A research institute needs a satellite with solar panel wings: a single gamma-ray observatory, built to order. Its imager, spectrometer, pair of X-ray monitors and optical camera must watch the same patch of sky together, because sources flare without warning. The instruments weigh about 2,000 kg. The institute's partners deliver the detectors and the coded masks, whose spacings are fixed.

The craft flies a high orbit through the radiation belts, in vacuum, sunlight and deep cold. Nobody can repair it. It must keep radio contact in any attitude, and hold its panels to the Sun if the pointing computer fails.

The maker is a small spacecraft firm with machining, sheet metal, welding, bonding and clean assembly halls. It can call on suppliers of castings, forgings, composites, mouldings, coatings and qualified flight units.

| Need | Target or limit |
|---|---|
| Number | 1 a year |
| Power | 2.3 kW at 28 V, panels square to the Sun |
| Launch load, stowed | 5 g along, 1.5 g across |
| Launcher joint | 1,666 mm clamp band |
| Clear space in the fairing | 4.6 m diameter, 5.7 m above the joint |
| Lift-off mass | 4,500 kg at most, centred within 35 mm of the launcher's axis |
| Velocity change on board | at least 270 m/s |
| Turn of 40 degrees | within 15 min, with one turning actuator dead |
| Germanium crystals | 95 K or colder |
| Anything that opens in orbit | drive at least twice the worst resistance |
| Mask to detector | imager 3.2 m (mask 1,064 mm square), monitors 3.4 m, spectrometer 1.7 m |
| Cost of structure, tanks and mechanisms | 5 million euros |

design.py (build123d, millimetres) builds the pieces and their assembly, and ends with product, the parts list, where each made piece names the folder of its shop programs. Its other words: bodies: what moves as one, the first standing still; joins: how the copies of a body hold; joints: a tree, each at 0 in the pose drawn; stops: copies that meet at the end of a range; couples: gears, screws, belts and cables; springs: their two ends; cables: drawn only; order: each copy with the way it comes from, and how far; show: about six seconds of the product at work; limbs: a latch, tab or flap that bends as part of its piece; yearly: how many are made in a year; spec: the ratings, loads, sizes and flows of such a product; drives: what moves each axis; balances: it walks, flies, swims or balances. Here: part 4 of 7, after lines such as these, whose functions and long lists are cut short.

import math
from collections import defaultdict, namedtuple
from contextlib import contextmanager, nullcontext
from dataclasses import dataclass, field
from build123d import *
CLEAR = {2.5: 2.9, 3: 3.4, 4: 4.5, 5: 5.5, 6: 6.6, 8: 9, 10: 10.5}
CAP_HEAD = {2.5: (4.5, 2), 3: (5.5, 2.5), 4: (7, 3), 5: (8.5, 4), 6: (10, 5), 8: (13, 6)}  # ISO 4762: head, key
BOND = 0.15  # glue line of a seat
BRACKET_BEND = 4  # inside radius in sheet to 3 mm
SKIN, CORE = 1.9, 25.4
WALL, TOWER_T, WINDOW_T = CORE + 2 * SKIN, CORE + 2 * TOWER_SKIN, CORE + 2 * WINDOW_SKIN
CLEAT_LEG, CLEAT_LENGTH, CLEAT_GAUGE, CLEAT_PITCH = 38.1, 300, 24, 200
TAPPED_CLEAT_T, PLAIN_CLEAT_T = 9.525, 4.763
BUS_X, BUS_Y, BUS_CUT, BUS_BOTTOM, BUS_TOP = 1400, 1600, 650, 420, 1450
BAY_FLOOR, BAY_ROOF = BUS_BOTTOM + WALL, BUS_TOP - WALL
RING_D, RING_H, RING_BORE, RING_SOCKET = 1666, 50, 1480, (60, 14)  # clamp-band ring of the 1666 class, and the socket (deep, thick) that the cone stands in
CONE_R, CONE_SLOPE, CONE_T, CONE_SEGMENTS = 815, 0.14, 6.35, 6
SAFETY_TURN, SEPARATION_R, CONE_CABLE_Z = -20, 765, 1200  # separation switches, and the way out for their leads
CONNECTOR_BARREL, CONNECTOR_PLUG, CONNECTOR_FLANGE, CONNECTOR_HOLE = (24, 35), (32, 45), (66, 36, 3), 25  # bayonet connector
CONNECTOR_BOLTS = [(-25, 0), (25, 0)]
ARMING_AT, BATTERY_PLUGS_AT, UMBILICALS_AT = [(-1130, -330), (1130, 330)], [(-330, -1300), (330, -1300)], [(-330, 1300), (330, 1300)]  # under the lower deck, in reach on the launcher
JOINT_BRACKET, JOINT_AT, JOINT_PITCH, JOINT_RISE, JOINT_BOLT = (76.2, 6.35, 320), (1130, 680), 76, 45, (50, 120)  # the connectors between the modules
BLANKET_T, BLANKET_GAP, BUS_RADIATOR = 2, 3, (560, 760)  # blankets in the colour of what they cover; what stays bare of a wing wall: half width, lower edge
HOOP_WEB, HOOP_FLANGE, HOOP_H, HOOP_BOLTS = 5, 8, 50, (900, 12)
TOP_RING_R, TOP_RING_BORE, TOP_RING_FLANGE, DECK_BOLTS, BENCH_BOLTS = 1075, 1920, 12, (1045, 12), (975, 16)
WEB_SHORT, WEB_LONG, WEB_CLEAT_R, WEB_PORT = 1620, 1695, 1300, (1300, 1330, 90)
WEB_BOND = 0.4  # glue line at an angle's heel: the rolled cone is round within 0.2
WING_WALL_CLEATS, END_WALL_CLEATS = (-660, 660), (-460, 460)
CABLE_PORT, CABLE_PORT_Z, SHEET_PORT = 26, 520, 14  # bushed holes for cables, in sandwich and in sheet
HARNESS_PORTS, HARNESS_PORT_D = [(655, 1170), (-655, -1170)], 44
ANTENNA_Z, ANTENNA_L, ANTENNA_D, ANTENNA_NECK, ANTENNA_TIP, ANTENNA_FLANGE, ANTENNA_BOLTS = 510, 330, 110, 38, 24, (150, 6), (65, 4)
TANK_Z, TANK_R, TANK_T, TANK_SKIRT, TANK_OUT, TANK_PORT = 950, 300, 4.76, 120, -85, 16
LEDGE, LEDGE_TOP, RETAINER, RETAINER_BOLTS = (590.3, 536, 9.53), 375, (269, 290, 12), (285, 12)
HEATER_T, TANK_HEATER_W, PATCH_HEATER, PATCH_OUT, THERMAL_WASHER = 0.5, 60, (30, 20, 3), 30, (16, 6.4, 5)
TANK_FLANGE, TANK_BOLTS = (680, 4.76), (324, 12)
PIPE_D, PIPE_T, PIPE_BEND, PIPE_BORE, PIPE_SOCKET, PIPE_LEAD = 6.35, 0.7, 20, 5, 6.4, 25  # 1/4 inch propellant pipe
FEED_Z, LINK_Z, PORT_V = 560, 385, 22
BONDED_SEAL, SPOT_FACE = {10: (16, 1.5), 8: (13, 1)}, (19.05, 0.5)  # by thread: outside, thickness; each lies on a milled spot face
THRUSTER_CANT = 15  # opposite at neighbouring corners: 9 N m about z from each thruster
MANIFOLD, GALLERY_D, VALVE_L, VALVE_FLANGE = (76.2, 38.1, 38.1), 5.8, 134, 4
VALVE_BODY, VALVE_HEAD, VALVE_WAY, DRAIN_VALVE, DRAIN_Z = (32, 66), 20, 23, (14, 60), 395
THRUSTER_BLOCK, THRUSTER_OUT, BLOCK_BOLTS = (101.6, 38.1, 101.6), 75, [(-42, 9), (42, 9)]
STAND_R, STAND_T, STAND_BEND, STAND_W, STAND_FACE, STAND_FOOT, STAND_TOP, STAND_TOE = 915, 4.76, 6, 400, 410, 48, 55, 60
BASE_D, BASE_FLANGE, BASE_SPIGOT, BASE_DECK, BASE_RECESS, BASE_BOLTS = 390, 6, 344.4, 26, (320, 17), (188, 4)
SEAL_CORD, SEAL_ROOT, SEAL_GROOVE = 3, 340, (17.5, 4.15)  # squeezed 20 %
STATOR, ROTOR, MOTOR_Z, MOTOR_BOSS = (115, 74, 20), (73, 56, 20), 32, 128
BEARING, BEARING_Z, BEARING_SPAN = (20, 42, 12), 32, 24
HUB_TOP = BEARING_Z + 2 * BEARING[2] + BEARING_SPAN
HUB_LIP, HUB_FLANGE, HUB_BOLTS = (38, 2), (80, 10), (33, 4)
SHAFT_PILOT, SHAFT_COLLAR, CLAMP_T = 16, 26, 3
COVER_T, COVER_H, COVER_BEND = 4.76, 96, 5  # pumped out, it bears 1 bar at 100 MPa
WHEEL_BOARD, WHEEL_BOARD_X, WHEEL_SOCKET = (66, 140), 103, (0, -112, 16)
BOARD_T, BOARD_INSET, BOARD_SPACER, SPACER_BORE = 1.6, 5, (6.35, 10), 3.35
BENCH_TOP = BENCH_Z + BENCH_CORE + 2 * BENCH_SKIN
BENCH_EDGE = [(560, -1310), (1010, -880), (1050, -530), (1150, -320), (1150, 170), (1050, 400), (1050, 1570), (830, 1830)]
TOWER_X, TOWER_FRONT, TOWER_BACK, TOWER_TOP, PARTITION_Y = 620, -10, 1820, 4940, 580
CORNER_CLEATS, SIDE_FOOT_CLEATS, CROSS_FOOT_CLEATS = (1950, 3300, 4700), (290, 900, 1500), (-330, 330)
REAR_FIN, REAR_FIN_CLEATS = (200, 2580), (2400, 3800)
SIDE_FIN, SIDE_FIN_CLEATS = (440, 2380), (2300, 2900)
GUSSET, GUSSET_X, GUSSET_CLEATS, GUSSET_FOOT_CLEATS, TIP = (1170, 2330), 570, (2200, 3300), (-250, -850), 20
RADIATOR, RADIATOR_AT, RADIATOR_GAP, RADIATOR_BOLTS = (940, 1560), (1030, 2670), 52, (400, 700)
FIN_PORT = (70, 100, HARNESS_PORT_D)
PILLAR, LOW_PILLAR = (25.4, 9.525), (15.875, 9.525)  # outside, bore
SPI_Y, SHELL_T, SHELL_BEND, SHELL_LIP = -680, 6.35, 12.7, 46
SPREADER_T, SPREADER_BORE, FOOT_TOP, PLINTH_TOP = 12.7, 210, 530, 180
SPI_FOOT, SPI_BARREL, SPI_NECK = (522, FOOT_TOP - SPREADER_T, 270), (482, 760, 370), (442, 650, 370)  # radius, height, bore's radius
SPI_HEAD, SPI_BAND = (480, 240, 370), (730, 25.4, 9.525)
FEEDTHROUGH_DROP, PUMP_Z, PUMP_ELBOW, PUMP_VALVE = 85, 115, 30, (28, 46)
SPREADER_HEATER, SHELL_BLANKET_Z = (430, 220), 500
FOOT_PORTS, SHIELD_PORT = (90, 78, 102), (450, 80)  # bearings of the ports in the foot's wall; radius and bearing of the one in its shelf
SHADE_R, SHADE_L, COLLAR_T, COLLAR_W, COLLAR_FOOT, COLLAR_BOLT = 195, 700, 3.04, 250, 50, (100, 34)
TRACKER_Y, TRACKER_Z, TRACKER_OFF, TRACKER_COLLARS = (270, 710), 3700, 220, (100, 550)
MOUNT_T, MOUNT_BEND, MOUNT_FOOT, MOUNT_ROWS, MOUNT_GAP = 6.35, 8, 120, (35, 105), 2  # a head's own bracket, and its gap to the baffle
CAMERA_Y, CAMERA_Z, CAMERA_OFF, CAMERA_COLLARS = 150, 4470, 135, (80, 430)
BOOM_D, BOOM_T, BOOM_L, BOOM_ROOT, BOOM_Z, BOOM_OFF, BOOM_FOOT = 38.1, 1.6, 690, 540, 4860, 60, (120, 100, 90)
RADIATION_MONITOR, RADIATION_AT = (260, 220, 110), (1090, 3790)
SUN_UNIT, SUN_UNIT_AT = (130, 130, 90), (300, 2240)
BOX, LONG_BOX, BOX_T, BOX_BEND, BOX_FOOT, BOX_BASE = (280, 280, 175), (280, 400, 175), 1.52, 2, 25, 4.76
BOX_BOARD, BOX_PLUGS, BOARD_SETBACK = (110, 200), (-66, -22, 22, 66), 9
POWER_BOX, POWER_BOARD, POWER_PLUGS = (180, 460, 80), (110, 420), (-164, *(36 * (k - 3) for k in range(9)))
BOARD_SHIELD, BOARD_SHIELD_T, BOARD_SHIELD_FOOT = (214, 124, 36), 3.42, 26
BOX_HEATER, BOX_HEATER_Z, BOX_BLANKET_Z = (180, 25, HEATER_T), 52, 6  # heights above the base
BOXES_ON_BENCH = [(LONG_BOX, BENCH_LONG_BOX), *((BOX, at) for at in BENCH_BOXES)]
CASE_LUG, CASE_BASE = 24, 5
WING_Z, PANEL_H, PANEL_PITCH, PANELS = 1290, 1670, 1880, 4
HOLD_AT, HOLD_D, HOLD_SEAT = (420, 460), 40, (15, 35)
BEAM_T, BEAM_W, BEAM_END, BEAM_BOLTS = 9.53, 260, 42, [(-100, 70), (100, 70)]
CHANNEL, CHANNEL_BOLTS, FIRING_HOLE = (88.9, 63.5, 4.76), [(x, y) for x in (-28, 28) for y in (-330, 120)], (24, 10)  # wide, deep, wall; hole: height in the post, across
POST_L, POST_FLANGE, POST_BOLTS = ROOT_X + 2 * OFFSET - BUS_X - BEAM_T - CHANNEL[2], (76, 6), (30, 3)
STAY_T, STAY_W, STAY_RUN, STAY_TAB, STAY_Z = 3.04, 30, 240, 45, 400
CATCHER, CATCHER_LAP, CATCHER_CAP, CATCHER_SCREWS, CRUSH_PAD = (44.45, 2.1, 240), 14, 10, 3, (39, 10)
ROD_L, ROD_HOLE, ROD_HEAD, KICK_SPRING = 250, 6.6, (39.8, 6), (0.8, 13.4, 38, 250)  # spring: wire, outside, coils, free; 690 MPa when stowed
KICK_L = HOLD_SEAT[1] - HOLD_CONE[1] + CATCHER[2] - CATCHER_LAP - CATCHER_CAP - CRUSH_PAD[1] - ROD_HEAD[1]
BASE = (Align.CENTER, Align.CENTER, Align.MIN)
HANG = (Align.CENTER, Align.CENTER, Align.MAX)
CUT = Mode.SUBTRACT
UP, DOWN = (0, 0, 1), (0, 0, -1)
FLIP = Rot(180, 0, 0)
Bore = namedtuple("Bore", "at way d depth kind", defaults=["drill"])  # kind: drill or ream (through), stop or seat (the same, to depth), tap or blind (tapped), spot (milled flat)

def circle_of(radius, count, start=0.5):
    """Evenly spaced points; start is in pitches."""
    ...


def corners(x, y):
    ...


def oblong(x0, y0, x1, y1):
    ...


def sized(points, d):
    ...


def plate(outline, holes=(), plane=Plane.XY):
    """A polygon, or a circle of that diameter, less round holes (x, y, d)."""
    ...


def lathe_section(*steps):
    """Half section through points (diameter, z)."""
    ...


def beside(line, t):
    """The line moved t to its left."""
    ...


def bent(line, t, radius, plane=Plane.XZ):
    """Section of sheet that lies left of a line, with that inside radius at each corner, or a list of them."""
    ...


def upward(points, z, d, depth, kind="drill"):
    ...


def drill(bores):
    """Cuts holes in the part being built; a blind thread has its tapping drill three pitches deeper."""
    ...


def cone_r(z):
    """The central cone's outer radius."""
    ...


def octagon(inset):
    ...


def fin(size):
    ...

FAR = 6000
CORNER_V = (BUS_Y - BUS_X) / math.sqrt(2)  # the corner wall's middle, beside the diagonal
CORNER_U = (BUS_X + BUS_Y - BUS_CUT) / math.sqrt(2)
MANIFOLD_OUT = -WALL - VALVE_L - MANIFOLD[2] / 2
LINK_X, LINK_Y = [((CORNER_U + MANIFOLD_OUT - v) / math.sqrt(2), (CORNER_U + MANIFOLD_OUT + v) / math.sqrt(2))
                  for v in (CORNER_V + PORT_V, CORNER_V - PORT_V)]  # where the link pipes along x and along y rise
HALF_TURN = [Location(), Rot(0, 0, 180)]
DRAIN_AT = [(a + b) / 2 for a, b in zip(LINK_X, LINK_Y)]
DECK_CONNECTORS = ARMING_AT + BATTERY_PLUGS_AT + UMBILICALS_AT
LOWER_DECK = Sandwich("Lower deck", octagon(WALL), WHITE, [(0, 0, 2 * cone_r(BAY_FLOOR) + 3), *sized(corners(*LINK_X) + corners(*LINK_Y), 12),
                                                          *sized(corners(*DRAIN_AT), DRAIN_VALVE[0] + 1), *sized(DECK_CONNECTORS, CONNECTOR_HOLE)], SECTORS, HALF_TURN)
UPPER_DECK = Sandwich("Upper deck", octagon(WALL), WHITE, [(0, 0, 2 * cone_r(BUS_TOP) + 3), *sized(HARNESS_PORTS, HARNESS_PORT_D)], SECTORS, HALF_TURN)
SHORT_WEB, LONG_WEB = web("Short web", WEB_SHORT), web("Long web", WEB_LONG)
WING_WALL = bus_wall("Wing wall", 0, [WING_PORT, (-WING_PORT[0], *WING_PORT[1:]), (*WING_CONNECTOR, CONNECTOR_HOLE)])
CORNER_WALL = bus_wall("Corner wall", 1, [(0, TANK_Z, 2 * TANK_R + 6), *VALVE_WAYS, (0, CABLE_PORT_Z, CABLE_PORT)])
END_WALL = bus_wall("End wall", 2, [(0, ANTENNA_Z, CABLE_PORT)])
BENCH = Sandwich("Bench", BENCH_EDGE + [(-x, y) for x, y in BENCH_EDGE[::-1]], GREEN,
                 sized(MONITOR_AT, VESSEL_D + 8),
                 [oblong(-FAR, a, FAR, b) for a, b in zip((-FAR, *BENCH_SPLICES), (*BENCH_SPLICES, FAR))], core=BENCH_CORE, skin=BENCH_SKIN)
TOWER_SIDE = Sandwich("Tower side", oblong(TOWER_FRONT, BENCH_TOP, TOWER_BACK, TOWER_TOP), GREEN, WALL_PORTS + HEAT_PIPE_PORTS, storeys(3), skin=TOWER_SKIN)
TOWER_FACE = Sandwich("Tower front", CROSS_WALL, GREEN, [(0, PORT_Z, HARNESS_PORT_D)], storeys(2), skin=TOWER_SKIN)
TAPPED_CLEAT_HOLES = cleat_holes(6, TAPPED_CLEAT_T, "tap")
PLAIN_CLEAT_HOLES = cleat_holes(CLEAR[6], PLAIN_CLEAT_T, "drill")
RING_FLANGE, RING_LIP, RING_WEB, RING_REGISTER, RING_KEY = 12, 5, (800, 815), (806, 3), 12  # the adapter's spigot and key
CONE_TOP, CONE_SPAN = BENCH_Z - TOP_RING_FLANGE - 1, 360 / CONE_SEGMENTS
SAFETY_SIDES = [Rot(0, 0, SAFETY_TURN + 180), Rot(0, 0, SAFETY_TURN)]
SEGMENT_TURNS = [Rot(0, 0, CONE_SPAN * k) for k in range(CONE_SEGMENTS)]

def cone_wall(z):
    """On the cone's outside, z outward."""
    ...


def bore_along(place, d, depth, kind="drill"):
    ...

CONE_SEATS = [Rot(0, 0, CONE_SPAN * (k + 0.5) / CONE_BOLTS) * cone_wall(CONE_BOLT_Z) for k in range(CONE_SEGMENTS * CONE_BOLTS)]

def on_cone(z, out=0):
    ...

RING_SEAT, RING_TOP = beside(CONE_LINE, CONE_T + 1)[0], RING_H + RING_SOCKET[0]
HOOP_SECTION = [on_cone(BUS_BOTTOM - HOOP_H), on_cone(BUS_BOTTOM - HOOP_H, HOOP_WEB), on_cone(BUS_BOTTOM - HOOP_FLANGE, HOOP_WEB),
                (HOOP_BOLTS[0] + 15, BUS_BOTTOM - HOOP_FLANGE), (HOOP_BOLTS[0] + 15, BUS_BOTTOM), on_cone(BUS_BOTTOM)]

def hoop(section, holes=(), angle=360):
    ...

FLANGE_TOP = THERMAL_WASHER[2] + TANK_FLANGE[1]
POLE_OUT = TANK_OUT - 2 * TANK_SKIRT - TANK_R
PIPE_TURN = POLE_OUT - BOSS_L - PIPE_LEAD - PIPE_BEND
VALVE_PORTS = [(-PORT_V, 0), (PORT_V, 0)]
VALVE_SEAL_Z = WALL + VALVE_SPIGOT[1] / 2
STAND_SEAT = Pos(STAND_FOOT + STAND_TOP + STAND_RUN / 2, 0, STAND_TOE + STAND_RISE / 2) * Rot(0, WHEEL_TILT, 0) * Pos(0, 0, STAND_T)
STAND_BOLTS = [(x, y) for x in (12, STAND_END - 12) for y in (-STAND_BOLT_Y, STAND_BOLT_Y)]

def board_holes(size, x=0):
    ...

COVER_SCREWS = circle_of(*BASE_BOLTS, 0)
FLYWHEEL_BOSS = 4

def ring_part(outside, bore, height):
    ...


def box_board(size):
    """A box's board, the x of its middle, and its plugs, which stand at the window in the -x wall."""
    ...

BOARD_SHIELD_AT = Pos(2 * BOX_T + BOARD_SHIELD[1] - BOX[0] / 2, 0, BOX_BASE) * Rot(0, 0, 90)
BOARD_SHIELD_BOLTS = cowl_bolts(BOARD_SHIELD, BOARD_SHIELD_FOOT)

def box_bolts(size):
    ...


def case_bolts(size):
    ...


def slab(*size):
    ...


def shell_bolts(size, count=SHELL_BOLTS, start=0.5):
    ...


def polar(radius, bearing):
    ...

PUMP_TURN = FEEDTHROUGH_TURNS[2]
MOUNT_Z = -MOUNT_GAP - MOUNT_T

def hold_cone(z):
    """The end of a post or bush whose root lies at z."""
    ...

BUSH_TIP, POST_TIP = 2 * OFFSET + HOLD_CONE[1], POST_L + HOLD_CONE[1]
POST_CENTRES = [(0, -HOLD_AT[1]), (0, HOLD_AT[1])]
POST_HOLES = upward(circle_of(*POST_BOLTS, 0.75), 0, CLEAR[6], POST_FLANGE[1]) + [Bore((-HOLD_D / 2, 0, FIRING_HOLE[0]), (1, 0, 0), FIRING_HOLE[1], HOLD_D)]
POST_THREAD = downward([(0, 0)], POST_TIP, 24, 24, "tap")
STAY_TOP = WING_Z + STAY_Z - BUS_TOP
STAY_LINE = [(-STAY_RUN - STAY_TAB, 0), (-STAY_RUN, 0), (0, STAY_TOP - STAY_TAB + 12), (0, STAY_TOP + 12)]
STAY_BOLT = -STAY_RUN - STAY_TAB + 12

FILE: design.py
def make_hold_down_stay():
    """From the deck at z = 0 to the beam's back at x = 0."""
    with BuildPart() as stay:
        extrude(bent(STAY_LINE, STAY_T, BRACKET_BEND), STAY_W / 2, both=True)
        drill([Bore((STAY_BOLT, 0, 0), UP, CLEAR[6], STAY_T), Bore((0, 0, STAY_TOP), (-1, 0, 0), CLEAR[6], STAY_T)])
    return stay.part


def make_hold_down_post():
    flange, t = POST_FLANGE
    with BuildPart() as post:
        revolve(lathe_section((21, 0), (flange, 0), (flange, t), (HOLD_D, t), *hold_cone(POST_L), (21, POST_TIP)), Axis.Z)
        drill(POST_HOLES + POST_THREAD)
    return post.part


def make_rod_cutter():
    """Screwed into a post, flush with its end; it holds the stub of the rod."""
    with BuildPart() as cutter:
        revolve(lathe_section((6.5, 0), (24, 0), (24, -18), (18, -18), (18, -70), (0, -70), (0, -10), (6.5, -10)), Axis.Z)
    return cutter.part


def make_hold_down_rod():
    with BuildPart() as rod:
        Cylinder(ROD_HEAD[0] / 2, ROD_HEAD[1], align=BASE)
        Cylinder(3, ROD_L, align=HANG)
    return rod.part


def make_kick_spring():
    """Draws the cut rod 7 mm clear of the next panel's bush, and still presses with 0.8 N."""
    wire, outside = KICK_SPRING[:2]
    return ring_part(outside, outside - 2 * wire, KICK_L)

CAP_SEATS = [Rot(0, 0, 360 * k / CATCHER_SCREWS) * Pos(CATCHER[0] / 2, 0, -CATCHER_CAP / 2) * Rot(0, 90, 0) for k in range(CATCHER_SCREWS)]
CATCHER_TUBE_HOLES = [bore_along(Pos(0, 0, CATCHER[2]) * seat * FLIP, CLEAR[3], CATCHER[1] + 1) for seat in CAP_SEATS]
CATCHER_CAP_HOLES = [bore_along(seat * Pos(0, 0, -CATCHER[1] - 0.1) * FLIP, 3, 7, "blind") for seat in CAP_SEATS]


def make_catcher_tube():
    return hoop(oblong(CATCHER[0] / 2 - CATCHER[1], 0, CATCHER[0] / 2, CATCHER[2]), CATCHER_TUBE_HOLES)


def make_crush_pad():
    """Takes the cut rod's 9 J in 4 mm, at 2.3 kN."""
    return ring_part(CRUSH_PAD[0], ROD_HOLE, CRUSH_PAD[1])


def make_catcher_cap():
    """Backs the crush pad, on three screws (770 N each); it comes off with the pad, to renew that and the rod after each release. The hole admits the tensioning key."""
    plug = CATCHER[0] - 2 * CATCHER[1] - 0.2
    with BuildPart() as cap:
        revolve(lathe_section((ROD_HOLE, -CATCHER_CAP), (plug - 1, -CATCHER_CAP), (plug, 0.5 - CATCHER_CAP), (plug, 0), (CATCHER[0], 0), (CATCHER[0], 2), (ROD_HOLE, 2)), Axis.Z)
        drill(CATCHER_CAP_HOLES)
    return cap.part


# ---------------------------------------------------------------- thermal blankets
# They pass 3 % of what a black face would. The service module sheds its 700 W from 1.6 m2 of its wing walls, which the Sun never lights, and settles near 290 K.
# The tower's walls radiate only to each other, and stay within 10 K: its end cleats move 0.3, in 0.6 of play.
# Bench, fins and boxes lie in the tower's shade, and lose 230 W at 275 K. Their electronics give 110 W and the cone brings up the rest; the boxes' heaters stand in for either.
def patch(x, y, width, height):
    """The cut-out for what stands there."""
    return [(x + a, y + b) for a, b in corners(width / 2 + BLANKET_GAP, height / 2 + BLANKET_GAP)]


def blanket_of(outline, rounds=(), patches=()):
    """Held on bonded hook-and-loop pads, and earthed."""
    with BuildPart() as blanket:
        extrude(plate(outline, [(x, y, d + 2 * BLANKET_GAP) for x, y, d in rounds]), BLANKET_T)
        for cut_out in patches:
            extrude(plate(cut_out), BLANKET_T, mode=CUT)
    return blanket.part


def openings(panel):
    """A panel's windows, and the heads of the screws through it."""
    return panel.windows + sized([at for at, pot in panel.pots.items() if pot == "Spool"], CAP_HEAD[6][0])


def make_corner_wall_blanket():
    washers = sized([(x, TANK_Z + y) for x, y in circle_of(*TANK_BOLTS)], THERMAL_WASHER[0] - BLANKET_GAP)
    return blanket_of(CORNER_WALL.outline, openings(CORNER_WALL) + washers, [patch(0, FEED_Z, THRUSTER_BLOCK[0] + 8, THRUSTER_BLOCK[1] + 26)])


def make_end_wall_blanket():
    return blanket_of(END_WALL.outline, openings(END_WALL) + [(0, ANTENNA_Z, ANTENNA_FLANGE[0])])


def make_wing_wall_blanket():
    return blanket_of(WING_WALL.outline, openings(WING_WALL), [oblong(-BUS_RADIATOR[0], BUS_RADIATOR[1], BUS_RADIATOR[0], FAR)])


def make_lower_deck_blanket():
    saddles = [point(at, 0, 0)[:2] for at in PLACES["Pipe saddle"]]
    return blanket_of(octagon(0), [(0, 0, 2 * HOOP_SECTION[3][0]), *sized(saddles, 30), *sized(corners(*DRAIN_AT), 2 * (PORT_V + PIPE_D)), *sized(DECK_CONNECTORS, CONNECTOR_FLANGE[0])])


def make_upper_deck_blanket():
    stays = [patch(x, y, STAY_TAB + 2 * STAY_T, STAY_W) for x, y in corners(BUS_X - STAY_RUN - STAY_TAB / 2, HOLD_AT[0])]
    bracket = patch(JOINT_AT[0] + JOINT_BRACKET[0] / 2, JOINT_AT[1], *JOINT_BRACKET[::2])
    return blanket_of(octagon(BLANKET_GAP), [(0, 0, 2 * TOP_RING_R), (*HARNESS_PORTS[0], HARNESS_PORT_D)], [*stays, bracket])


def make_skirt_blanket():
    """Round the cone, between the separation ring and the deck hoop."""
    low, high = RING_TOP + BLANKET_GAP, BUS_BOTTOM - HOOP_H - BLANKET_GAP
    return hoop([on_cone(low), on_cone(low, BLANKET_T), on_cone(high, BLANKET_T), on_cone(high)])


def make_mouth_blanket():
    """Under the separation ring's flange; it closes the cone."""
    return blanket_of(2 * (RING_WEB[0] - BLANKET_GAP), sized([polar(SEPARATION_R, SAFETY_TURN + turn) for turn in (0, 180)], 9))


def tower_side_blanket(patches):
    """Between the cleats of fins and bench."""
    front, back, low = TOWER_FRONT + WALL + CLEAT_LEG + BLANKET_GAP, TOWER_BACK - TOWER_T - CLEAT_LEG - BLANKET_GAP, BENCH_TOP + CLEAT_LEG + BLANKET_GAP
    over_side, over_rear = (BENCH_TOP + size[1] + BLANKET_GAP for size in (SIDE_FIN, REAR_FIN))
    outline = [(front, low), (back, low), (back, over_rear), (TOWER_BACK, over_rear), (TOWER_BACK, TOWER_TOP), (TOWER_FRONT, TOWER_TOP), (TOWER_FRONT, over_side), (front, over_side)]
    spacers = [(RADIATOR_AT[0] + y, RADIATOR_AT[1] + z, PILLAR[0]) for y, z in corners(*RADIATOR_BOLTS)]
    return blanket_of(outline, openings(TOWER_SIDE) + spacers, patches)


def collar_patches(y, z, heights):
    feet = [(MOUNT_Z, MOUNT_T, MOUNT_FOOT), *((up, COLLAR_T, COLLAR_FOOT) for up in heights)]
    return [patch(y, z + up + (t - foot) / 2, COLLAR_W, foot + t) for up, t, foot in feet]


def make_left_tower_blanket():
    units = [patch(*at, size[0] + 2 * CASE_LUG, size[1]) for at, size in ((RADIATION_AT, RADIATION_MONITOR), (SUN_UNIT_AT, SUN_UNIT))]
    return tower_side_blanket(units + collar_patches(CAMERA_Y, CAMERA_Z, CAMERA_COLLARS))


def make_right_tower_blanket():
    return tower_side_blanket([cut_out for y in TRACKER_Y for cut_out in collar_patches(y, TRACKER_Z, TRACKER_COLLARS)])


def shouldered(low, high, step):
    """An outline up the tower: so far to each side below the step, and so far above it."""
    half = [(low, BENCH_TOP + BLANKET_GAP), (low, step), (high, step), (high, TOWER_TOP)]
    return half + [(-x, z) for x, z in half[::-1]]


def make_tower_front_blanket():
    outline = shouldered(GUSSET_X - CLEAT_LEG - BLANKET_GAP, TOWER_X, BENCH_TOP + GUSSET[1] + BLANKET_GAP)
    return blanket_of(outline, openings(TOWER_FACE), [patch(s * BOOM_ROOT, BOOM_Z, BOOM_FOOT[0] + 2 * COLLAR_T, BOOM_FOOT[1]) for s in (-1, 1)])


def make_tower_back_blanket():
    """On the sunlit side, over the rear fins too."""
    return blanket_of(shouldered(TOWER_X + REAR_FIN[0], TOWER_X, BENCH_TOP + REAR_FIN[1]))


def make_bench_skirt():
    """Under what stands out over the top ring, and up round the bench's edge."""
    with BuildPart() as skirt:
        with BuildSketch(Plane.XY.offset(-BLANKET_T)):
            Polygon(*BENCH.outline, align=None)
            offset(amount=BLANKET_T, kind=Kind.INTERSECTION)
            Circle(TOP_RING_R + BLANKET_GAP, mode=CUT)
        extrude(amount=BENCH.thickness)
        extrude(plate(BENCH.outline), BENCH.thickness, mode=CUT)
    return skirt.part


def bench_blanket(s):
    """On one side of the bench, outside tower and gusset, between the boxes, fins and cleats."""
    gusset, leg, end = GUSSET_X + WALL, CLEAT_LEG + 2 * BLANKET_GAP, SIDE_FOOT_CLEATS[-1] + CLEAT_LENGTH / 2 if s < 0 else TOWER_BACK - TOWER_T
    fin_middle = TOWER_X + SIDE_FIN[0] / 2
    standing = [(0, 0, 2 * gusset, FAR), (0, TOWER_FRONT + FAR / 2, 2 * TOWER_X, FAR), (0, end + FAR / 2, FAR, FAR),
                (fin_middle, TOWER_FRONT + WALL / 2, SIDE_FIN[0], WALL), (fin_middle, TOWER_FRONT + WALL + CLEAT_LEG / 2, CLEAT_LENGTH, CLEAT_LEG),
                *((x + CLEAT_LEG / 2, y, leg, CLEAT_LENGTH) for x, row in ((TOWER_X, SIDE_FOOT_CLEATS), (gusset, GUSSET_FOOT_CLEATS)) for y in row)]
    boxes = [patch(*at, size[0] + 2 * BOX_FOOT, size[1]) for size, at in BOXES_ON_BENCH]
    outline = [(s * x, y) for x, y in BENCH_EDGE + [(BENCH_EDGE[0][0], BENCH_EDGE[-1][1])]][::s]
    return blanket_of(outline, patches=[patch(s * x, *rest) for x, *rest in standing] + boxes)


def make_left_bench_blanket():
    return bench_blanket(-1)


def make_right_bench_blanket():
    return bench_blanket(1)


def make_middle_bench_blanket():
    """Between the gussets, from the heat spreader to the tower."""
    half, spreader = GUSSET_X - BLANKET_GAP, SPI_FOOT[0] + SHELL_LIP
    return blanket_of(oblong(-half, SPI_Y + spreader / 3, half, TOWER_FRONT - BLANKET_GAP), [(0, SPI_Y, 2 * spreader)])


def upright_patches(heights):
    return [patch(CLEAT_LEG / 2, z - BENCH_TOP, CLEAT_LEG, CLEAT_LENGTH) for z in heights]


def fin_blanket(size, heights, feet):
    """Folded over a fin's free edges, and down both its faces; it is cut round the cleats on both, so that it fits either side of the craft."""
    edge = beside(fin(size)[1:], -BLANKET_T)
    with BuildPart() as blanket:
        extrude(plate([(BLANKET_GAP, BLANKET_GAP), (edge[0][0], BLANKET_GAP), *edge[1:3], (BLANKET_GAP, edge[3][1])],
                      [(*FIN_PORT[:2], FIN_PORT[2] + 4 * BLANKET_GAP)], Plane.XY.offset(-BLANKET_T)), WALL + 2 * BLANKET_T)
        extrude(plate(fin(size)), WALL, mode=CUT)
        for cut_out in upright_patches(heights) + [patch(x, CLEAT_LEG / 2, CLEAT_LENGTH, CLEAT_LEG) for x in feet]:
            extrude(plate(cut_out), 2 * WALL, both=True, mode=CUT)
    return blanket.part


def make_side_fin_blanket():
    return fin_blanket(SIDE_FIN, SIDE_FIN_CLEATS, [SIDE_FIN[0] / 2])


def make_gusset_blanket():
    return fin_blanket(GUSSET, GUSSET_CLEATS, [TOWER_FRONT - y for y in GUSSET_FOOT_CLEATS])


def make_rear_fin_blanket():
    """On its shaded face."""
    return blanket_of(oblong(BLANKET_GAP, BLANKET_GAP, *REAR_FIN), patches=upright_patches(REAR_FIN_CLEATS))


def box_blanket(size):
    """Over a cover and its heater; it is open at the plugs and the heater's terminals."""
    top, ease = size[2] - BOX_BASE, HEATER_T + BOND
    with BuildPart() as blanket:
        extrude(plate(corners(size[0] / 2 + ease + BLANKET_T, size[1] / 2 + ease + BLANKET_T), plane=Plane.XY.offset(BOX_BLANKET_Z)), top + BLANKET_T - BOX_BLANKET_Z)
        extrude(plate(corners(size[0] / 2 + ease, size[1] / 2 + ease)), top, mode=CUT)
        with Locations((-size[0] / 2, 0)):
            Box(4 * BLANKET_T, BOX_BOARD[1], BOX_HEATER_Z, align=BASE, mode=CUT)
    return blanket.part


def make_box_blanket():
    return box_blanket(BOX)


def make_long_box_blanket():
    return box_blanket(LONG_BOX)


def make_box_heater():
    return slab(*BOX_HEATER)


def shell_wrap(line, holes=(), angle=360):
    """Round the spectrometer, outside a line (r, z) that runs upward."""
    return hoop(beside(line, -BOND) + beside(line, -BOND - BLANKET_T)[::-1], holes, angle)


def make_foot_blanket():
    """Round the foot's rear half and over its bolts; the front half radiates."""
    r, heads = SPI_FOOT[0], SPREADER_T + SHELL_T + 8
    ports = [*((bearing, FIN_PORT[1]) for bearing in FOOT_PORTS), (PUMP_TURN, PUMP_Z)]
    return shell_wrap([(r + SHELL_LIP - BLANKET_GAP, heads), (r, heads + SHELL_T), (r, SHELL_BLANKET_Z + 10)],
                      [Bore((*polar(r - 5, bearing), z), (*polar(1, bearing), 0), CABLE_PORT + 4 * BLANKET_GAP, 10) for bearing, z in ports], 180)


WAIST_Z = FOOT_TOP + SPI_BARREL[1]
CHIN_Z = WAIST_Z + SPI_NECK[1]


def flanged_wrap(size, hem, flange, top):
    """From its hem over a section's bolting flange, where it is cut round the screws, and up its wall."""
    r, z = size[0], flange + SHELL_T
    return shell_wrap([(r + SHELL_LIP, hem), (r + SHELL_LIP, z), (r + SHELL_BEND, z), (r, z + SHELL_BEND), (r, top)],
                      upward(shell_bolts(size), z, CAP_HEAD[6][0] + BLANKET_GAP, 2 * BLANKET_T))


def make_lower_barrel_blanket():
    return flanged_wrap(SPI_BARREL, SHELL_BLANKET_Z, FOOT_TOP, SPI_BAND[0])


def make_upper_barrel_blanket():
    return shell_wrap([(SPI_BARREL[0], SPI_BAND[0] + SPI_BAND[1]), (SPI_BARREL[0], WAIST_Z - BLANKET_GAP)])


def make_neck_blanket():
    return flanged_wrap(SPI_NECK, WAIST_Z - SHELL_T, WAIST_Z, CHIN_Z - BLANKET_GAP)


def make_head_blanket():
    return shell_wrap([(SPI_NECK[0], CHIN_Z), (SPI_HEAD[0], CHIN_Z), (SPI_HEAD[0], CHIN_Z + SPI_HEAD[1])])


# ---------------------------------------------------------------- standard parts
def make_screw(d, length):
    head, key = CAP_HEAD[d]
    with BuildPart() as screw:
        Cylinder(head / 2, d, align=BASE)
        Cylinder(d / 2, length, align=HANG)
        with BuildSketch(Plane.XY.offset(d)):
            RegularPolygon(key / 2, 6, major_radius=False)
        extrude(amount=-0.55 * d, mode=CUT)
    return screw.part


def make_nut(d, flats, height):
    with BuildPart() as nut:
        with BuildSketch():
            RegularPolygon(flats / 2, 6, major_radius=False)
            Circle(d / 2, mode=CUT)
        extrude(amount=height)
    return nut.part


STOP_HEAD, STOP_L = 3.5, 35


def make_stop_screw():
    with BuildPart() as screw:
        with BuildSketch():
            RegularPolygon(4, 6, major_radius=False)
        extrude(amount=STOP_HEAD)
        Cylinder(2.5, STOP_L, align=HANG)
    return screw.part


# ================================================================ places, in the order of assembly
PLACES, BODIES, JOINS, ORDER, SPRINGS, FITTED = defaultdict(list), defaultdict(list), [], [], [], []
STEPS, BODY, UNIT_SIZES = [ORDER], ["frame"], {}
X, Y, Z = Vector(1, 0, 0), Vector(0, 1, 0), Vector(0, 0, 1)
SIDES = (-1, 1)


def point(place, *at):
    return tuple(round(v, 3) for v in (place * Pos(*at)).position)


def heading(place, way=UP):
    return tuple(round(v, 6) + 0.0 for v in ((place * Pos(*way)).position - place.position).normalized())


def frame(origin, x_dir, z_dir):
    return Plane(origin, x_dir=x_dir, z_dir=z_dir).location


def spots(place, points, z=0):
    return [place * Pos(x, y, z) for x, y in points]


def put(piece, places, way=UP, travel=60, singly=False, beside_last=False, path=None, **how):
    """Adds copies, each coming in from its own direction way, or by a path of moves from its place outward; how: a kind of join and the copy joined to, or in_place. Gives their names."""
    names, steps, in_place = [], {}, how.pop("in_place", None)
    for place in places if isinstance(places, list) else [places]:
        PLACES[piece].append(place)
        names.append(f"{piece}-{len(PLACES[piece])}")
        BODIES[BODY[-1]].append(names[-1])
        JOINS.extend([names[-1], other, kind] for kind, others in how.items() for other in ([others] if isinstance(others, str) else others))
        steps.setdefault((heading(place, way), len(names) * singly), []).append(names[-1])
    for (direction, _), copies in steps.items():
        if beside_last:
            STEPS[-1][-1]["put"] += copies
        elif path:
            STEPS[-1].append({"put": copies, "path": [tuple(move) for move in path]})
        else:
            STEPS[-1].append({"put": copies, "in_place": in_place} if in_place else {"put": copies, "from": direction, "travel": travel})
    return names if isinstance(places, list) else names[0]


@contextmanager
def aside(name, direction=UP, travel=300, path=None):
    """What is put inside is built on the bench, then brought in as one."""
    STEPS.append([])
    yield
    steps = STEPS.pop()
    way_in = {"path": [tuple(move) for move in path]} if path else {"from": tuple(direction), "travel": travel}
    STEPS[-1] += [{"group": name, "steps": steps}, {"put": ["@" + name], **way_in}]


@contextmanager
def moving(body):
    BODY.append(body)
    yield
    BODY.pop()


class Panel:
    """A sandwich in its place, laid up skin, core, inserts, skin."""

    def __init__(self, kind, place):
        self.kind, self.place = kind, place
        self.skins = [self.lay_skin(0)]
        self.core = put(f"{kind.name} core", place * Pos(0, 0, kind.skin), travel=kind.core + 20, glue=[name for name, _ in self.skins[0]])
        self.potting = {"put": [], "from": heading(place), "travel": kind.core + 20}
        self.steps = STEPS[-1]
        self.steps.append(self.potting)
        spliced = len(self.skins[0]) > 1  # then it is welded on the table, away from the adhesive
        with aside(f"second skin of {self.core}", heading(place), 20) if spliced else nullcontext():
            self.skins.append(self.lay_skin(kind.skin + kind.core, glue=self.core))
        FITTED.append(self)

    def lay_skin(self, z, **how):
        sheets = []
        for repeat in self.kind.repeats:
            for k, cover in enumerate(self.kind.sheets):
                name = put(self.kind.sheet_name(k), self.place * Pos(0, 0, z) * repeat, travel=20, weld=[name for name, _ in sheets[-1:]], **how)
                sheets.append((name, cover and [point(repeat, *p) for p in cover]))
        return sheets

    def skin_at(self, place):
        """The sheet that lies at a place."""
        x, y, z = point(self.place.inverse() * place, 0, 0)
        for name, cover in self.skins[z > self.kind.core / 2]:
            if not cover or all((b[0] - a[0]) * (y - a[1]) >= (b[1] - a[1]) * (x - a[0]) for a, b in zip(cover, cover[1:] + cover[:1])):
                return name

    def pot(self, seat, pot):
        x, y, _ = point(self.place.inverse() * seat, 0, 0)
        self.kind.pots[round(x, 2) + 0.0, round(y, 2) + 0.0] = pot

    def line_ports(self):
        for piece, d in (("Cable bush", CABLE_PORT), ("Large cable bush", HARNESS_PORT_D)):
            ports = [self.place * Pos(x, y) for x, y, across in self.kind.windows if across == d]
            backs = [port * Pos(0, 0, self.kind.thickness) * FLIP for port in ports if self.kind.core > 2 * WALL]
            put(piece, ports + backs, DOWN, glue=self.core)

    def wrap(self, piece, outer=1):
        """A blanket over the second skin, or under the first."""
        put(piece, self.place * Pos(0, 0, self.kind.thickness if outer else -BLANKET_T), UP if outer else DOWN, glue=[name for name, _ in self.skins[outer]])

    def sheathe(self, piece, width):
        """A blanket that is slid over both skins."""
        put(piece, self.place, (1, 0, 0), width, glue=[name for skin in self.skins for name, _ in skin])

    def fill(self):
        """Pots the inserts, once all screws are known."""
        for (x, y), pot in self.kind.pots.items():
            PLACES[pot].append(self.place * Pos(x, y, self.kind.skin + (0 if pot == "Bench spool" else self.kind.core - CORE)))
            self.potting["put"].append(f"{pot}-{len(PLACES[pot])}")
            JOINS.append([self.potting["put"][-1], self.core, "glue"])
        if not self.kind.pots:
            self.steps.remove(self.potting)


def bolt(d, length, seats, into=None, through=None, travel=0, pot=None, path=None):
    """Cap screws, into a panel's inserts or through its spools."""
    for seat in seats:
        if into:
            into.pot(seat, pot or ("Insert" if d == 6 else "Heavy insert"))
        if through:
            through.pot(seat, "Spool")
    return put(f"Screw M{d}x{length}", seats, travel=travel or length + 2, path=path)


def bond_cleats(piece, panel, heels, across_panel, off_panel, path=None):
    """Bonds cleats to a panel; gives their places."""
    places = [frame(heel, across_panel, across_panel.cross(off_panel)) for heel in heels]
    for place in places:
        put(piece, place, (0, 1, 0), 50, path=path, glue=panel.skin_at(place * Pos(CLEAT_LEG / 2, 0)))
    return places


def bolt_through(panel, cleats, packing=0, travel=0):
    bolt(6, 40, [c * Pos(-panel.kind.thickness - packing, CLEAT_GAUGE, hole.at[2]) * Rot(0, -90, 0) for c in cleats for hole in TAPPED_CLEAT_HOLES], through=panel, travel=travel)


def bolt_into(panel, cleats, travel=0):
    bolt(6, 20, [c * Pos(PLAIN_CLEAT_T, CLEAT_GAUGE, hole.at[2]) * Rot(0, 90, 0) for c in cleats for hole in PLAIN_CLEAT_HOLES], into=panel, travel=travel)


def mount_unit(piece, size, place, panel):
    UNIT_SIZES[piece] = size
    put(piece, place, travel=size[2] + 20)
    bolt(6, 20, spots(place, case_bolts(size), CASE_BASE), into=panel)


def mount_board(piece, size, place):
    put("Board spacer", spots(place, board_holes(size)), travel=20)
    name = put(piece, place * Pos(0, 0, BOARD_SPACER[1]), travel=40)
    bolt(3, 16, spots(place, board_holes(size), BOARD_SPACER[1] + BOARD_T))
    return name


BOX_HEATER_AT = frame((-BOX[0] / 2, 0, BOX_BASE + BOX_HEATER_Z), -Y, -X)


def mount_box(size, piece, place, panel, path=None):
    """Its plugs have side-entry hoods with slide latches, which need no driver. A box on the bench is shielded, heated and blanketed."""
    kind, (outline, x, _) = {BOX: "Box", LONG_BOX: "Long box", POWER_BOX: "Power box"}[size], box_board(size)
    with aside(f"box {len(PLACES['Board spacer'])}", heading(place), 200, path):
        put(f"{kind} base", place)
        mount_board(piece, outline, place * Pos(x, 0, BOX_BASE))
        if size != POWER_BOX:
            put("Board shield", place * BOARD_SHIELD_AT)
            bolt(3, 8, spots(place * BOARD_SHIELD_AT, BOARD_SHIELD_BOLTS, BOARD_SHIELD_T))
    if size == POWER_BOX:
        put(f"{kind} cover", place * Pos(0, 0, BOX_BASE), travel=200)
    else:
        with aside(f"box cover {len(PLACES['Box heater']) + 1}", path=path):
            cover = put(f"{kind} cover", place * Pos(0, 0, BOX_BASE))
            put("Box heater", place * BOX_HEATER_AT, travel=20, glue=cover)
            put(f"{kind} blanket", place * Pos(0, 0, BOX_BASE), travel=200, glue=cover)
    bolt(6, 20, spots(place, box_bolts(size), BOX_BASE + BOX_T), into=panel)


def mount_connectors(piece, places, panel=None):
    put(piece, places)
    bolt(6, 16 if panel else 12, [seat for place in places for seat in spots(place, CONNECTOR_BOLTS, CONNECTOR_FLANGE[2])], into=panel)


def face(normal, distance, shift=0):
    """A side of the service module: x along it, y up from the floor, z outward."""
    along = Z.cross(normal)
    return frame(normal * distance + along * shift, along, normal)


def indoors(side, v, height):
    return side * Pos(v, height, -WALL) * Rot(0, 180, 0)


WING_FACES = [face(X * s, BUS_X) for s in SIDES]
END_FACES = [face(Y * s, BUS_Y) for s in SIDES]
CORNER_FACES = [face(Vector(a, b).normalized(), CORNER_U, a * b * CORNER_V) for a, b in corners(1, 1)]
WALL_CLEATS = [*((side, WING_WALL_CLEATS) for side in WING_FACES), *((side, END_WALL_CLEATS) for side in END_FACES), *((side, (0,)) for side in CORNER_FACES)]
WHEELS = [Rot(0, 0, 90 * k) * Pos(STAND_R, 0, BAY_FLOOR) * STAND_SEAT for k in range(4)]
# along a wall, and height. Both batteries stand at -y, against the imager's weight
BATTERIES_AT, TRANSPONDER_AT, COMPUTER_AT = [(-420, 740), (420, 740)], (420, 1190), (-420, 1190)
DISTRIBUTION_AT, RELEASE_AT, REGULATOR_AT, ATTITUDE_AT, GYRO_AT = (-500, 1140), (0, 1030), (-500, 680), (500, 1150), (500, 720)
BAY_MIDDLE = (BAY_FLOOR + BAY_ROOF) / 2
JOINT = Pos(*JOINT_AT, BUS_TOP)


def deck_cleats(deck, z, way):
    """The cleats along a deck's edge, by side."""
    return [bond_cleats("Tapped cleat", deck, [point(side, v, z, -WALL) for v in places], -Plane(side).z_dir, way) for side, places in WALL_CLEATS]


def build_frame():
    """Cone, rings and decks; both decks go on from the cone's narrow end."""
    origin, cone = Location(), []
    for turn in SEGMENT_TURNS:
        neighbours = cone[-1:] + cone[:turn is SEGMENT_TURNS[-1]]
        cone.append(put("Cone segment", turn, (*polar(1, CONE_SPAN / 2), 0), 200, weld=neighbours))
    for turn, segments in zip(HALF_TURN, (cone[:CONE_SEGMENTS // 2], cone[CONE_SEGMENTS // 2:])):
        put("Top ring half", turn, (0, 1, 0), 1100, glue=segments)
    with aside("upper deck", DOWN, BUS_TOP):
        upper = Panel(UPPER_DECK, Pos(0, 0, BAY_ROOF))
        upper.line_ports()
        high = deck_cleats(upper, BAY_ROOF, -Z)
    bolt(6, 40, [seat * FLIP for seat in spots(origin, circle_of(*DECK_BOLTS), BAY_ROOF)], through=upper)
    with aside("lower deck", DOWN, 500):
        lower = Panel(LOWER_DECK, Pos(0, 0, BUS_BOTTOM))
        low = deck_cleats(lower, BAY_FLOOR, Z)
    put("Deck hoop", origin, DOWN, 500, glue=cone)
    bolt(6, 20, [seat * FLIP for seat in spots(origin, circle_of(*HOOP_BOLTS), BUS_BOTTOM - HOOP_FLANGE)], into=lower)
    lower.wrap("Lower deck blanket", 0)
    for piece, points in (("Arming plug", ARMING_AT), ("Battery plug", BATTERY_PLUGS_AT), ("Umbilical socket", UMBILICALS_AT)):
        mount_connectors(piece, [seat * FLIP for seat in spots(origin, points, BUS_BOTTOM)], lower)
    put("Skirt blanket", origin, DOWN, 400, glue=cone)
    put("Separation ring", origin, DOWN, 100, glue=cone)
    bolt(8, 20, [seat * Pos(0, 0, -CONE_T) * FLIP for seat in CONE_SEATS])
    for turn in SAFETY_SIDES:
        put("Separation switch", turn * Pos(SEPARATION_R, 0, RING_H - RING_FLANGE) * FLIP)
        put("Grommet", turn * cone_wall(CONE_CABLE_Z), travel=20)
    return cone, lower, upper, [a + b for a, b in zip(low, high)]


def thruster_seat(k):
    """On corner wall k, from 0."""
    return CORNER_FACES[k] * Pos(0, FEED_Z, 0) * Rot(0, 0, THRUSTER_CANT * (-1) ** k)


VALVE_PATCH = Pos(0, VALVE_BODY[0] / 2 + 1, -WALL - VALVE_BODY[1] - VALVE_HEAD / 2) * Rot(-90, 0, 0)


def screw_in(piece, thread, mouths):
    """A fitting over its bonded seal."""
    seats = [mouth * Pos(0, 0, -SPOT_FACE[1]) for mouth in mouths]
    put("Thruster seal" if thread == 10 else "Port seal", seats, travel=10)
    put(piece, [seat * Pos(0, 0, BONDED_SEAL[thread][1]) for seat in seats])


def web_axes(k):
    """Along web k, the way from it into its long bay, and its kind."""
    x, y = octagon(WALL)[k]
    out = Vector(x, y).normalized()
    return out, out.cross(Z) * (1 if k % 2 else -1), "Short web" if abs(x) > abs(y) else "Long web"


def bond_web_tie(k, side, wall):
    """On a corner wall, where web k will lie against it."""
    out, way, kind = web_axes(k)
    normal = Plane(side).z_dir
    reach = (CORNER_U - WALL + way.dot(normal) * WALL / 2) / out.dot(normal)
    place = frame(out * reach - way * (WALL / 2) + Z * BAY_MIDDLE, -out, out.cross(way))
    return put(f"{kind} tie", place, (1, 0, 0), glue=wall.skin_at(place)), place


def bond_web_angle(out, off, cone):
    """On the cone, at that side of a web."""
    normal = (out - Z * CONE_SLOPE).normalized()
    heel = out * math.sqrt(cone_r(BAY_MIDDLE) ** 2 - WALL ** 2 / 4) + off * (WALL / 2) + Z * BAY_MIDDLE
    place = frame(heel + normal * WEB_BOND, normal, normal.cross(off))
    return put("Web angle", place, (1, 1, 0), glue=cone[int(math.degrees(math.atan2(heel.Y, heel.X)) // CONE_SPAN)]), place

def build_corner(k, side, cleats):
    """A corner wall with its tank, valves and two thrusters; the pipes are orbital welded."""
    pole, feed, seat = side * Pos(0, TANK_Z, POLE_OUT), side * Pos(0, FEED_Z, 0), thruster_seat(k - 1)
    with aside(f"corner {k}", heading(side), 700):
        wall = Panel(CORNER_WALL, side * Pos(0, 0, -WALL))
        wall.wrap("Corner wall blanket")
        put("Thermal washer", spots(side * Pos(0, TANK_Z), circle_of(*TANK_BOLTS)), travel=20)
        with aside(f"tank {k}", heading(side), 700):
            inner = put("Tank half", pole)
            boss = put("Tank boss", pole * Pos(0, 0, 0.1) * FLIP, weld=inner)
            put("Bead ledge", pole * Pos(0, 0, LEDGE_TOP - LEDGE[2]), travel=80, weld=inner)
            put("Tank diaphragm", pole, travel=400)
            put("Diaphragm retainer", pole * Pos(0, 0, LEDGE_TOP), travel=80)
            bolt(4, 16, spots(pole, circle_of(*RETAINER_BOLTS), LEDGE_TOP + RETAINER[2]))
            crown = side * Pos(0, TANK_Z, TANK_OUT + TANK_R)
            with aside(f"gas half {k}", heading(side), 60):  # the girth is welded last, by electron beam, with a chill over the bead
                outer = put("Tank half", crown * FLIP, weld=inner)
                put("Fill valve", crown * Pos(0, 0, -0.1), weld=outer)
                flange = put("Tank flange", side * Pos(0, TANK_Z, THERMAL_WASHER[2]), travel=320, weld=outer)
        bolt(6, 25, spots(side * Pos(0, TANK_Z), circle_of(*TANK_BOLTS), FLANGE_TOP), into=wall)
        brim = put("Flange blanket", side * Pos(0, TANK_Z, FLANGE_TOP), travel=260, glue=flange)
        put("Tank hood", side * Pos(0, TANK_Z, TANK_OUT), travel=260, glue=brim)
        put("Tank jacket", pole, DOWN, 600, glue=put("Tank heater", pole * Pos(0, 0, TANK_R), DOWN, 400, glue=inner))
        wall.line_ports()
        ties = {web: bond_web_tie(web, side, wall) for web in (2 * k - 1, 2 * k % 8)}
        put("Block heater", seat * Pos(0, -THRUSTER_BLOCK[1] / 2, PATCH_OUT) * Rot(90, 0, 0), glue=put("Thruster block", seat))
        with aside(f"valve {k}", heading(seat, DOWN), 60):
            valve = put("Latch valve", seat * Pos(0, 0, -WALL))
            put("Valve seal", spots(seat, VALVE_PORTS, VALVE_SEAL_Z - WALL), travel=20)
            put("Patch heater", seat * VALVE_PATCH, travel=20, glue=valve)
        bolt(6, 45, [at * FLIP for at in spots(seat, BLOCK_BOLTS, -WALL - VALVE_FLANGE)], through=wall)
        manifold = put("Manifold", feed * Pos(0, 0, MANIFOLD_OUT), DOWN, weld=valve)
        line = put("Tank pipe", side * Rot(0, 0, 90), DOWN, weld=[boss, manifold])
        put("Pipe heater", side * Pos(0, (TANK_Z + FEED_Z) / 2, PIPE_TURN) * Rot(0, 0, 90), DOWN, 20, glue=line)
        put("Patch heater", feed * Pos(0, MANIFOLD[1] / 2, MANIFOLD_OUT) * Rot(-90, 0, 0), travel=20, glue=manifold)
        screw_in("Pressure sensor", 8, [feed * Pos(MANIFOLD[0] / 2, 0, MANIFOLD_OUT) * Rot(0, 90, 0)])
        screw_in("Thruster", 10, [seat * Pos(v, -THRUSTER_BLOCK[1] / 2, THRUSTER_OUT) * Rot(90, 0, 0) for v in (-PORT_V, PORT_V)])
    bolt_through(wall, cleats)
    return manifold, ties


def build_webs(cone, lower, upper, ties):
    """Eight shear webs from the cone to the corner walls, at 5 MPa in their skins. Each slides in from a long bay against its angles;
    its cleats are bonded in place, on the decks as they lie."""
    for k in range(8):
        out, way, kind = web_axes(k)
        normal, angles = out.cross(Z), [ties[k], bond_web_angle(out, -way, cone)]
        with aside(f"web {k}", path=[way * 20, out * 1000]):
            sheet = Panel(SHORT_WEB if kind == "Short web" else LONG_WEB, frame(normal * (-WALL / 2), out, normal))
        angles.append(bond_web_angle(out, way, cone))
        JOINS.extend([name, sheet.skin_at(place), "glue"] for name, place in angles)
        heel = out * WEB_CLEAT_R + way * (WALL / 2)
        for deck, z, inward in ((lower, BAY_FLOOR, Z), (upper, BAY_ROOF, -Z)):
            bolt_into(deck, bond_cleats("Plain cleat", sheet, [heel + Z * z], inward, way, [way * 30, inward * 100, out * 1000]), 100)


def build_wheel(k, at, deck):
    rotor, stand = f"rotor {k + 1}", at * STAND_SEAT.inverse()
    with aside(f"wheel unit {k + 1}", heading(stand, (1, 0, 0)), 700):
        put("Wheel stand", stand)
        with aside(f"wheel {k + 1}", heading(at), 120):
            base = put("Wheel base", at)
            put("Wheel socket", at * Pos(*WHEEL_SOCKET[:2], BASE_RECESS[1]), DOWN, glue=base)
            put("Wheel shaft", at, glue=base)
            put("Clamp washer", at * Pos(0, 0, BASE_RECESS[1]) * FLIP)
            bolt(8, 16, [at * Pos(0, 0, BASE_RECESS[1] - CLAMP_T) * FLIP])
            put("Wheel stator", at * Pos(0, 0, MOTOR_Z), glue=base)
            mount_board("Wheel driver board", WHEEL_BOARD, at * Pos(WHEEL_BOARD_X, 0, BASE_DECK))
            with aside(rotor, heading(at), 80), moving(rotor):
                hub = put("Wheel hub", at)
                put("Wheel rotor", at * Pos(0, 0, MOTOR_Z), DOWN, glue=hub)
                for z in (BEARING_Z, HUB_TOP - BEARING[2]):
                    put("Bearing outer ring", at * Pos(0, 0, z))
                    with moving("frame"):
                        put("Bearing inner ring", at * Pos(0, 0, z), beside_last=True)
                    if z == BEARING_Z:
                        put("Outer spacer", at * Pos(0, 0, z + BEARING[2]))
                        with moving("frame"):
                            put("Inner spacer", at * Pos(0, 0, z + BEARING[2]))
                put("Flywheel", at)
                bolt(4, 12, spots(at, circle_of(*HUB_BOLTS), HUB_TOP + FLYWHEEL_BOSS))
            put("Clamp washer", at * Pos(0, 0, HUB_TOP))
            bolt(8, 16, [at * Pos(0, 0, HUB_TOP + CLAMP_T)])
            put("Wheel seal", at * Pos(0, 0, SEAL_GROOVE[0] + SEAL_GROOVE[1] / 2), travel=100)
            put("Wheel cover", at * Pos(0, 0, BASE_FLANGE + COVER_H) * FLIP, DOWN, 110)
            bolt(4, 10, spots(at, COVER_SCREWS, BASE_FLANGE + COVER_T))
        bolt(4, 16, spots(at, circle_of(*BASE_BOLTS), BASE_FLANGE + COVER_T))
    bolt(6, 20, spots(stand, STAND_BOLTS, STAND_T), into=deck, travel=440)


def build_hold_downs(side, wall, deck):
    for s in SIDES:
        beam, floor = side * Pos(s * HOLD_AT[0], WING_Z), BEAM_T + CHANNEL[2]
        plate_name = put("Hold-down beam", beam)
        bolt(6, 25, spots(beam, BEAM_BOLTS, BEAM_T), into=wall)
        put("Hold-down channel", beam * Pos(0, 0, BEAM_T) * Rot(0, 0, 90), glue=plate_name)
        bolt(6, 30, spots(beam, CHANNEL_BOLTS, floor), into=wall, travel=80)
        for post in spots(beam, POST_CENTRES, floor):
            put("Hold-down post", post, travel=80)
            bolt(6, 20, spots(post, circle_of(*POST_BOLTS, 0.75), POST_FLANGE[1]), travel=80)
            put("Rod cutter", post * Pos(0, 0, POST_TIP), travel=80)
        stay = frame(point(beam, 0, BUS_TOP - WING_Z), heading(side), Z)
        put("Hold-down stay", stay, (-0.3, 0, 1))
        bolt(6, 20, [stay * Pos(STAY_BOLT, 0, STAY_T)], into=deck)
        bolt(6, 12, [stay * Pos(-STAY_T, 0, STAY_TOP) * Rot(0, -90, 0)])


def link_pipe(k):
    """From corner k, at its +x end, to the next: its place, half its length and its kind."""
    turn = Rot(0, 0, 90 * k)
    return (turn * Pos(0, LINK_Y[0]), LINK_Y[1], "Long") if k % 2 else (turn * Pos(0, LINK_X[1]), LINK_X[0], "Short")
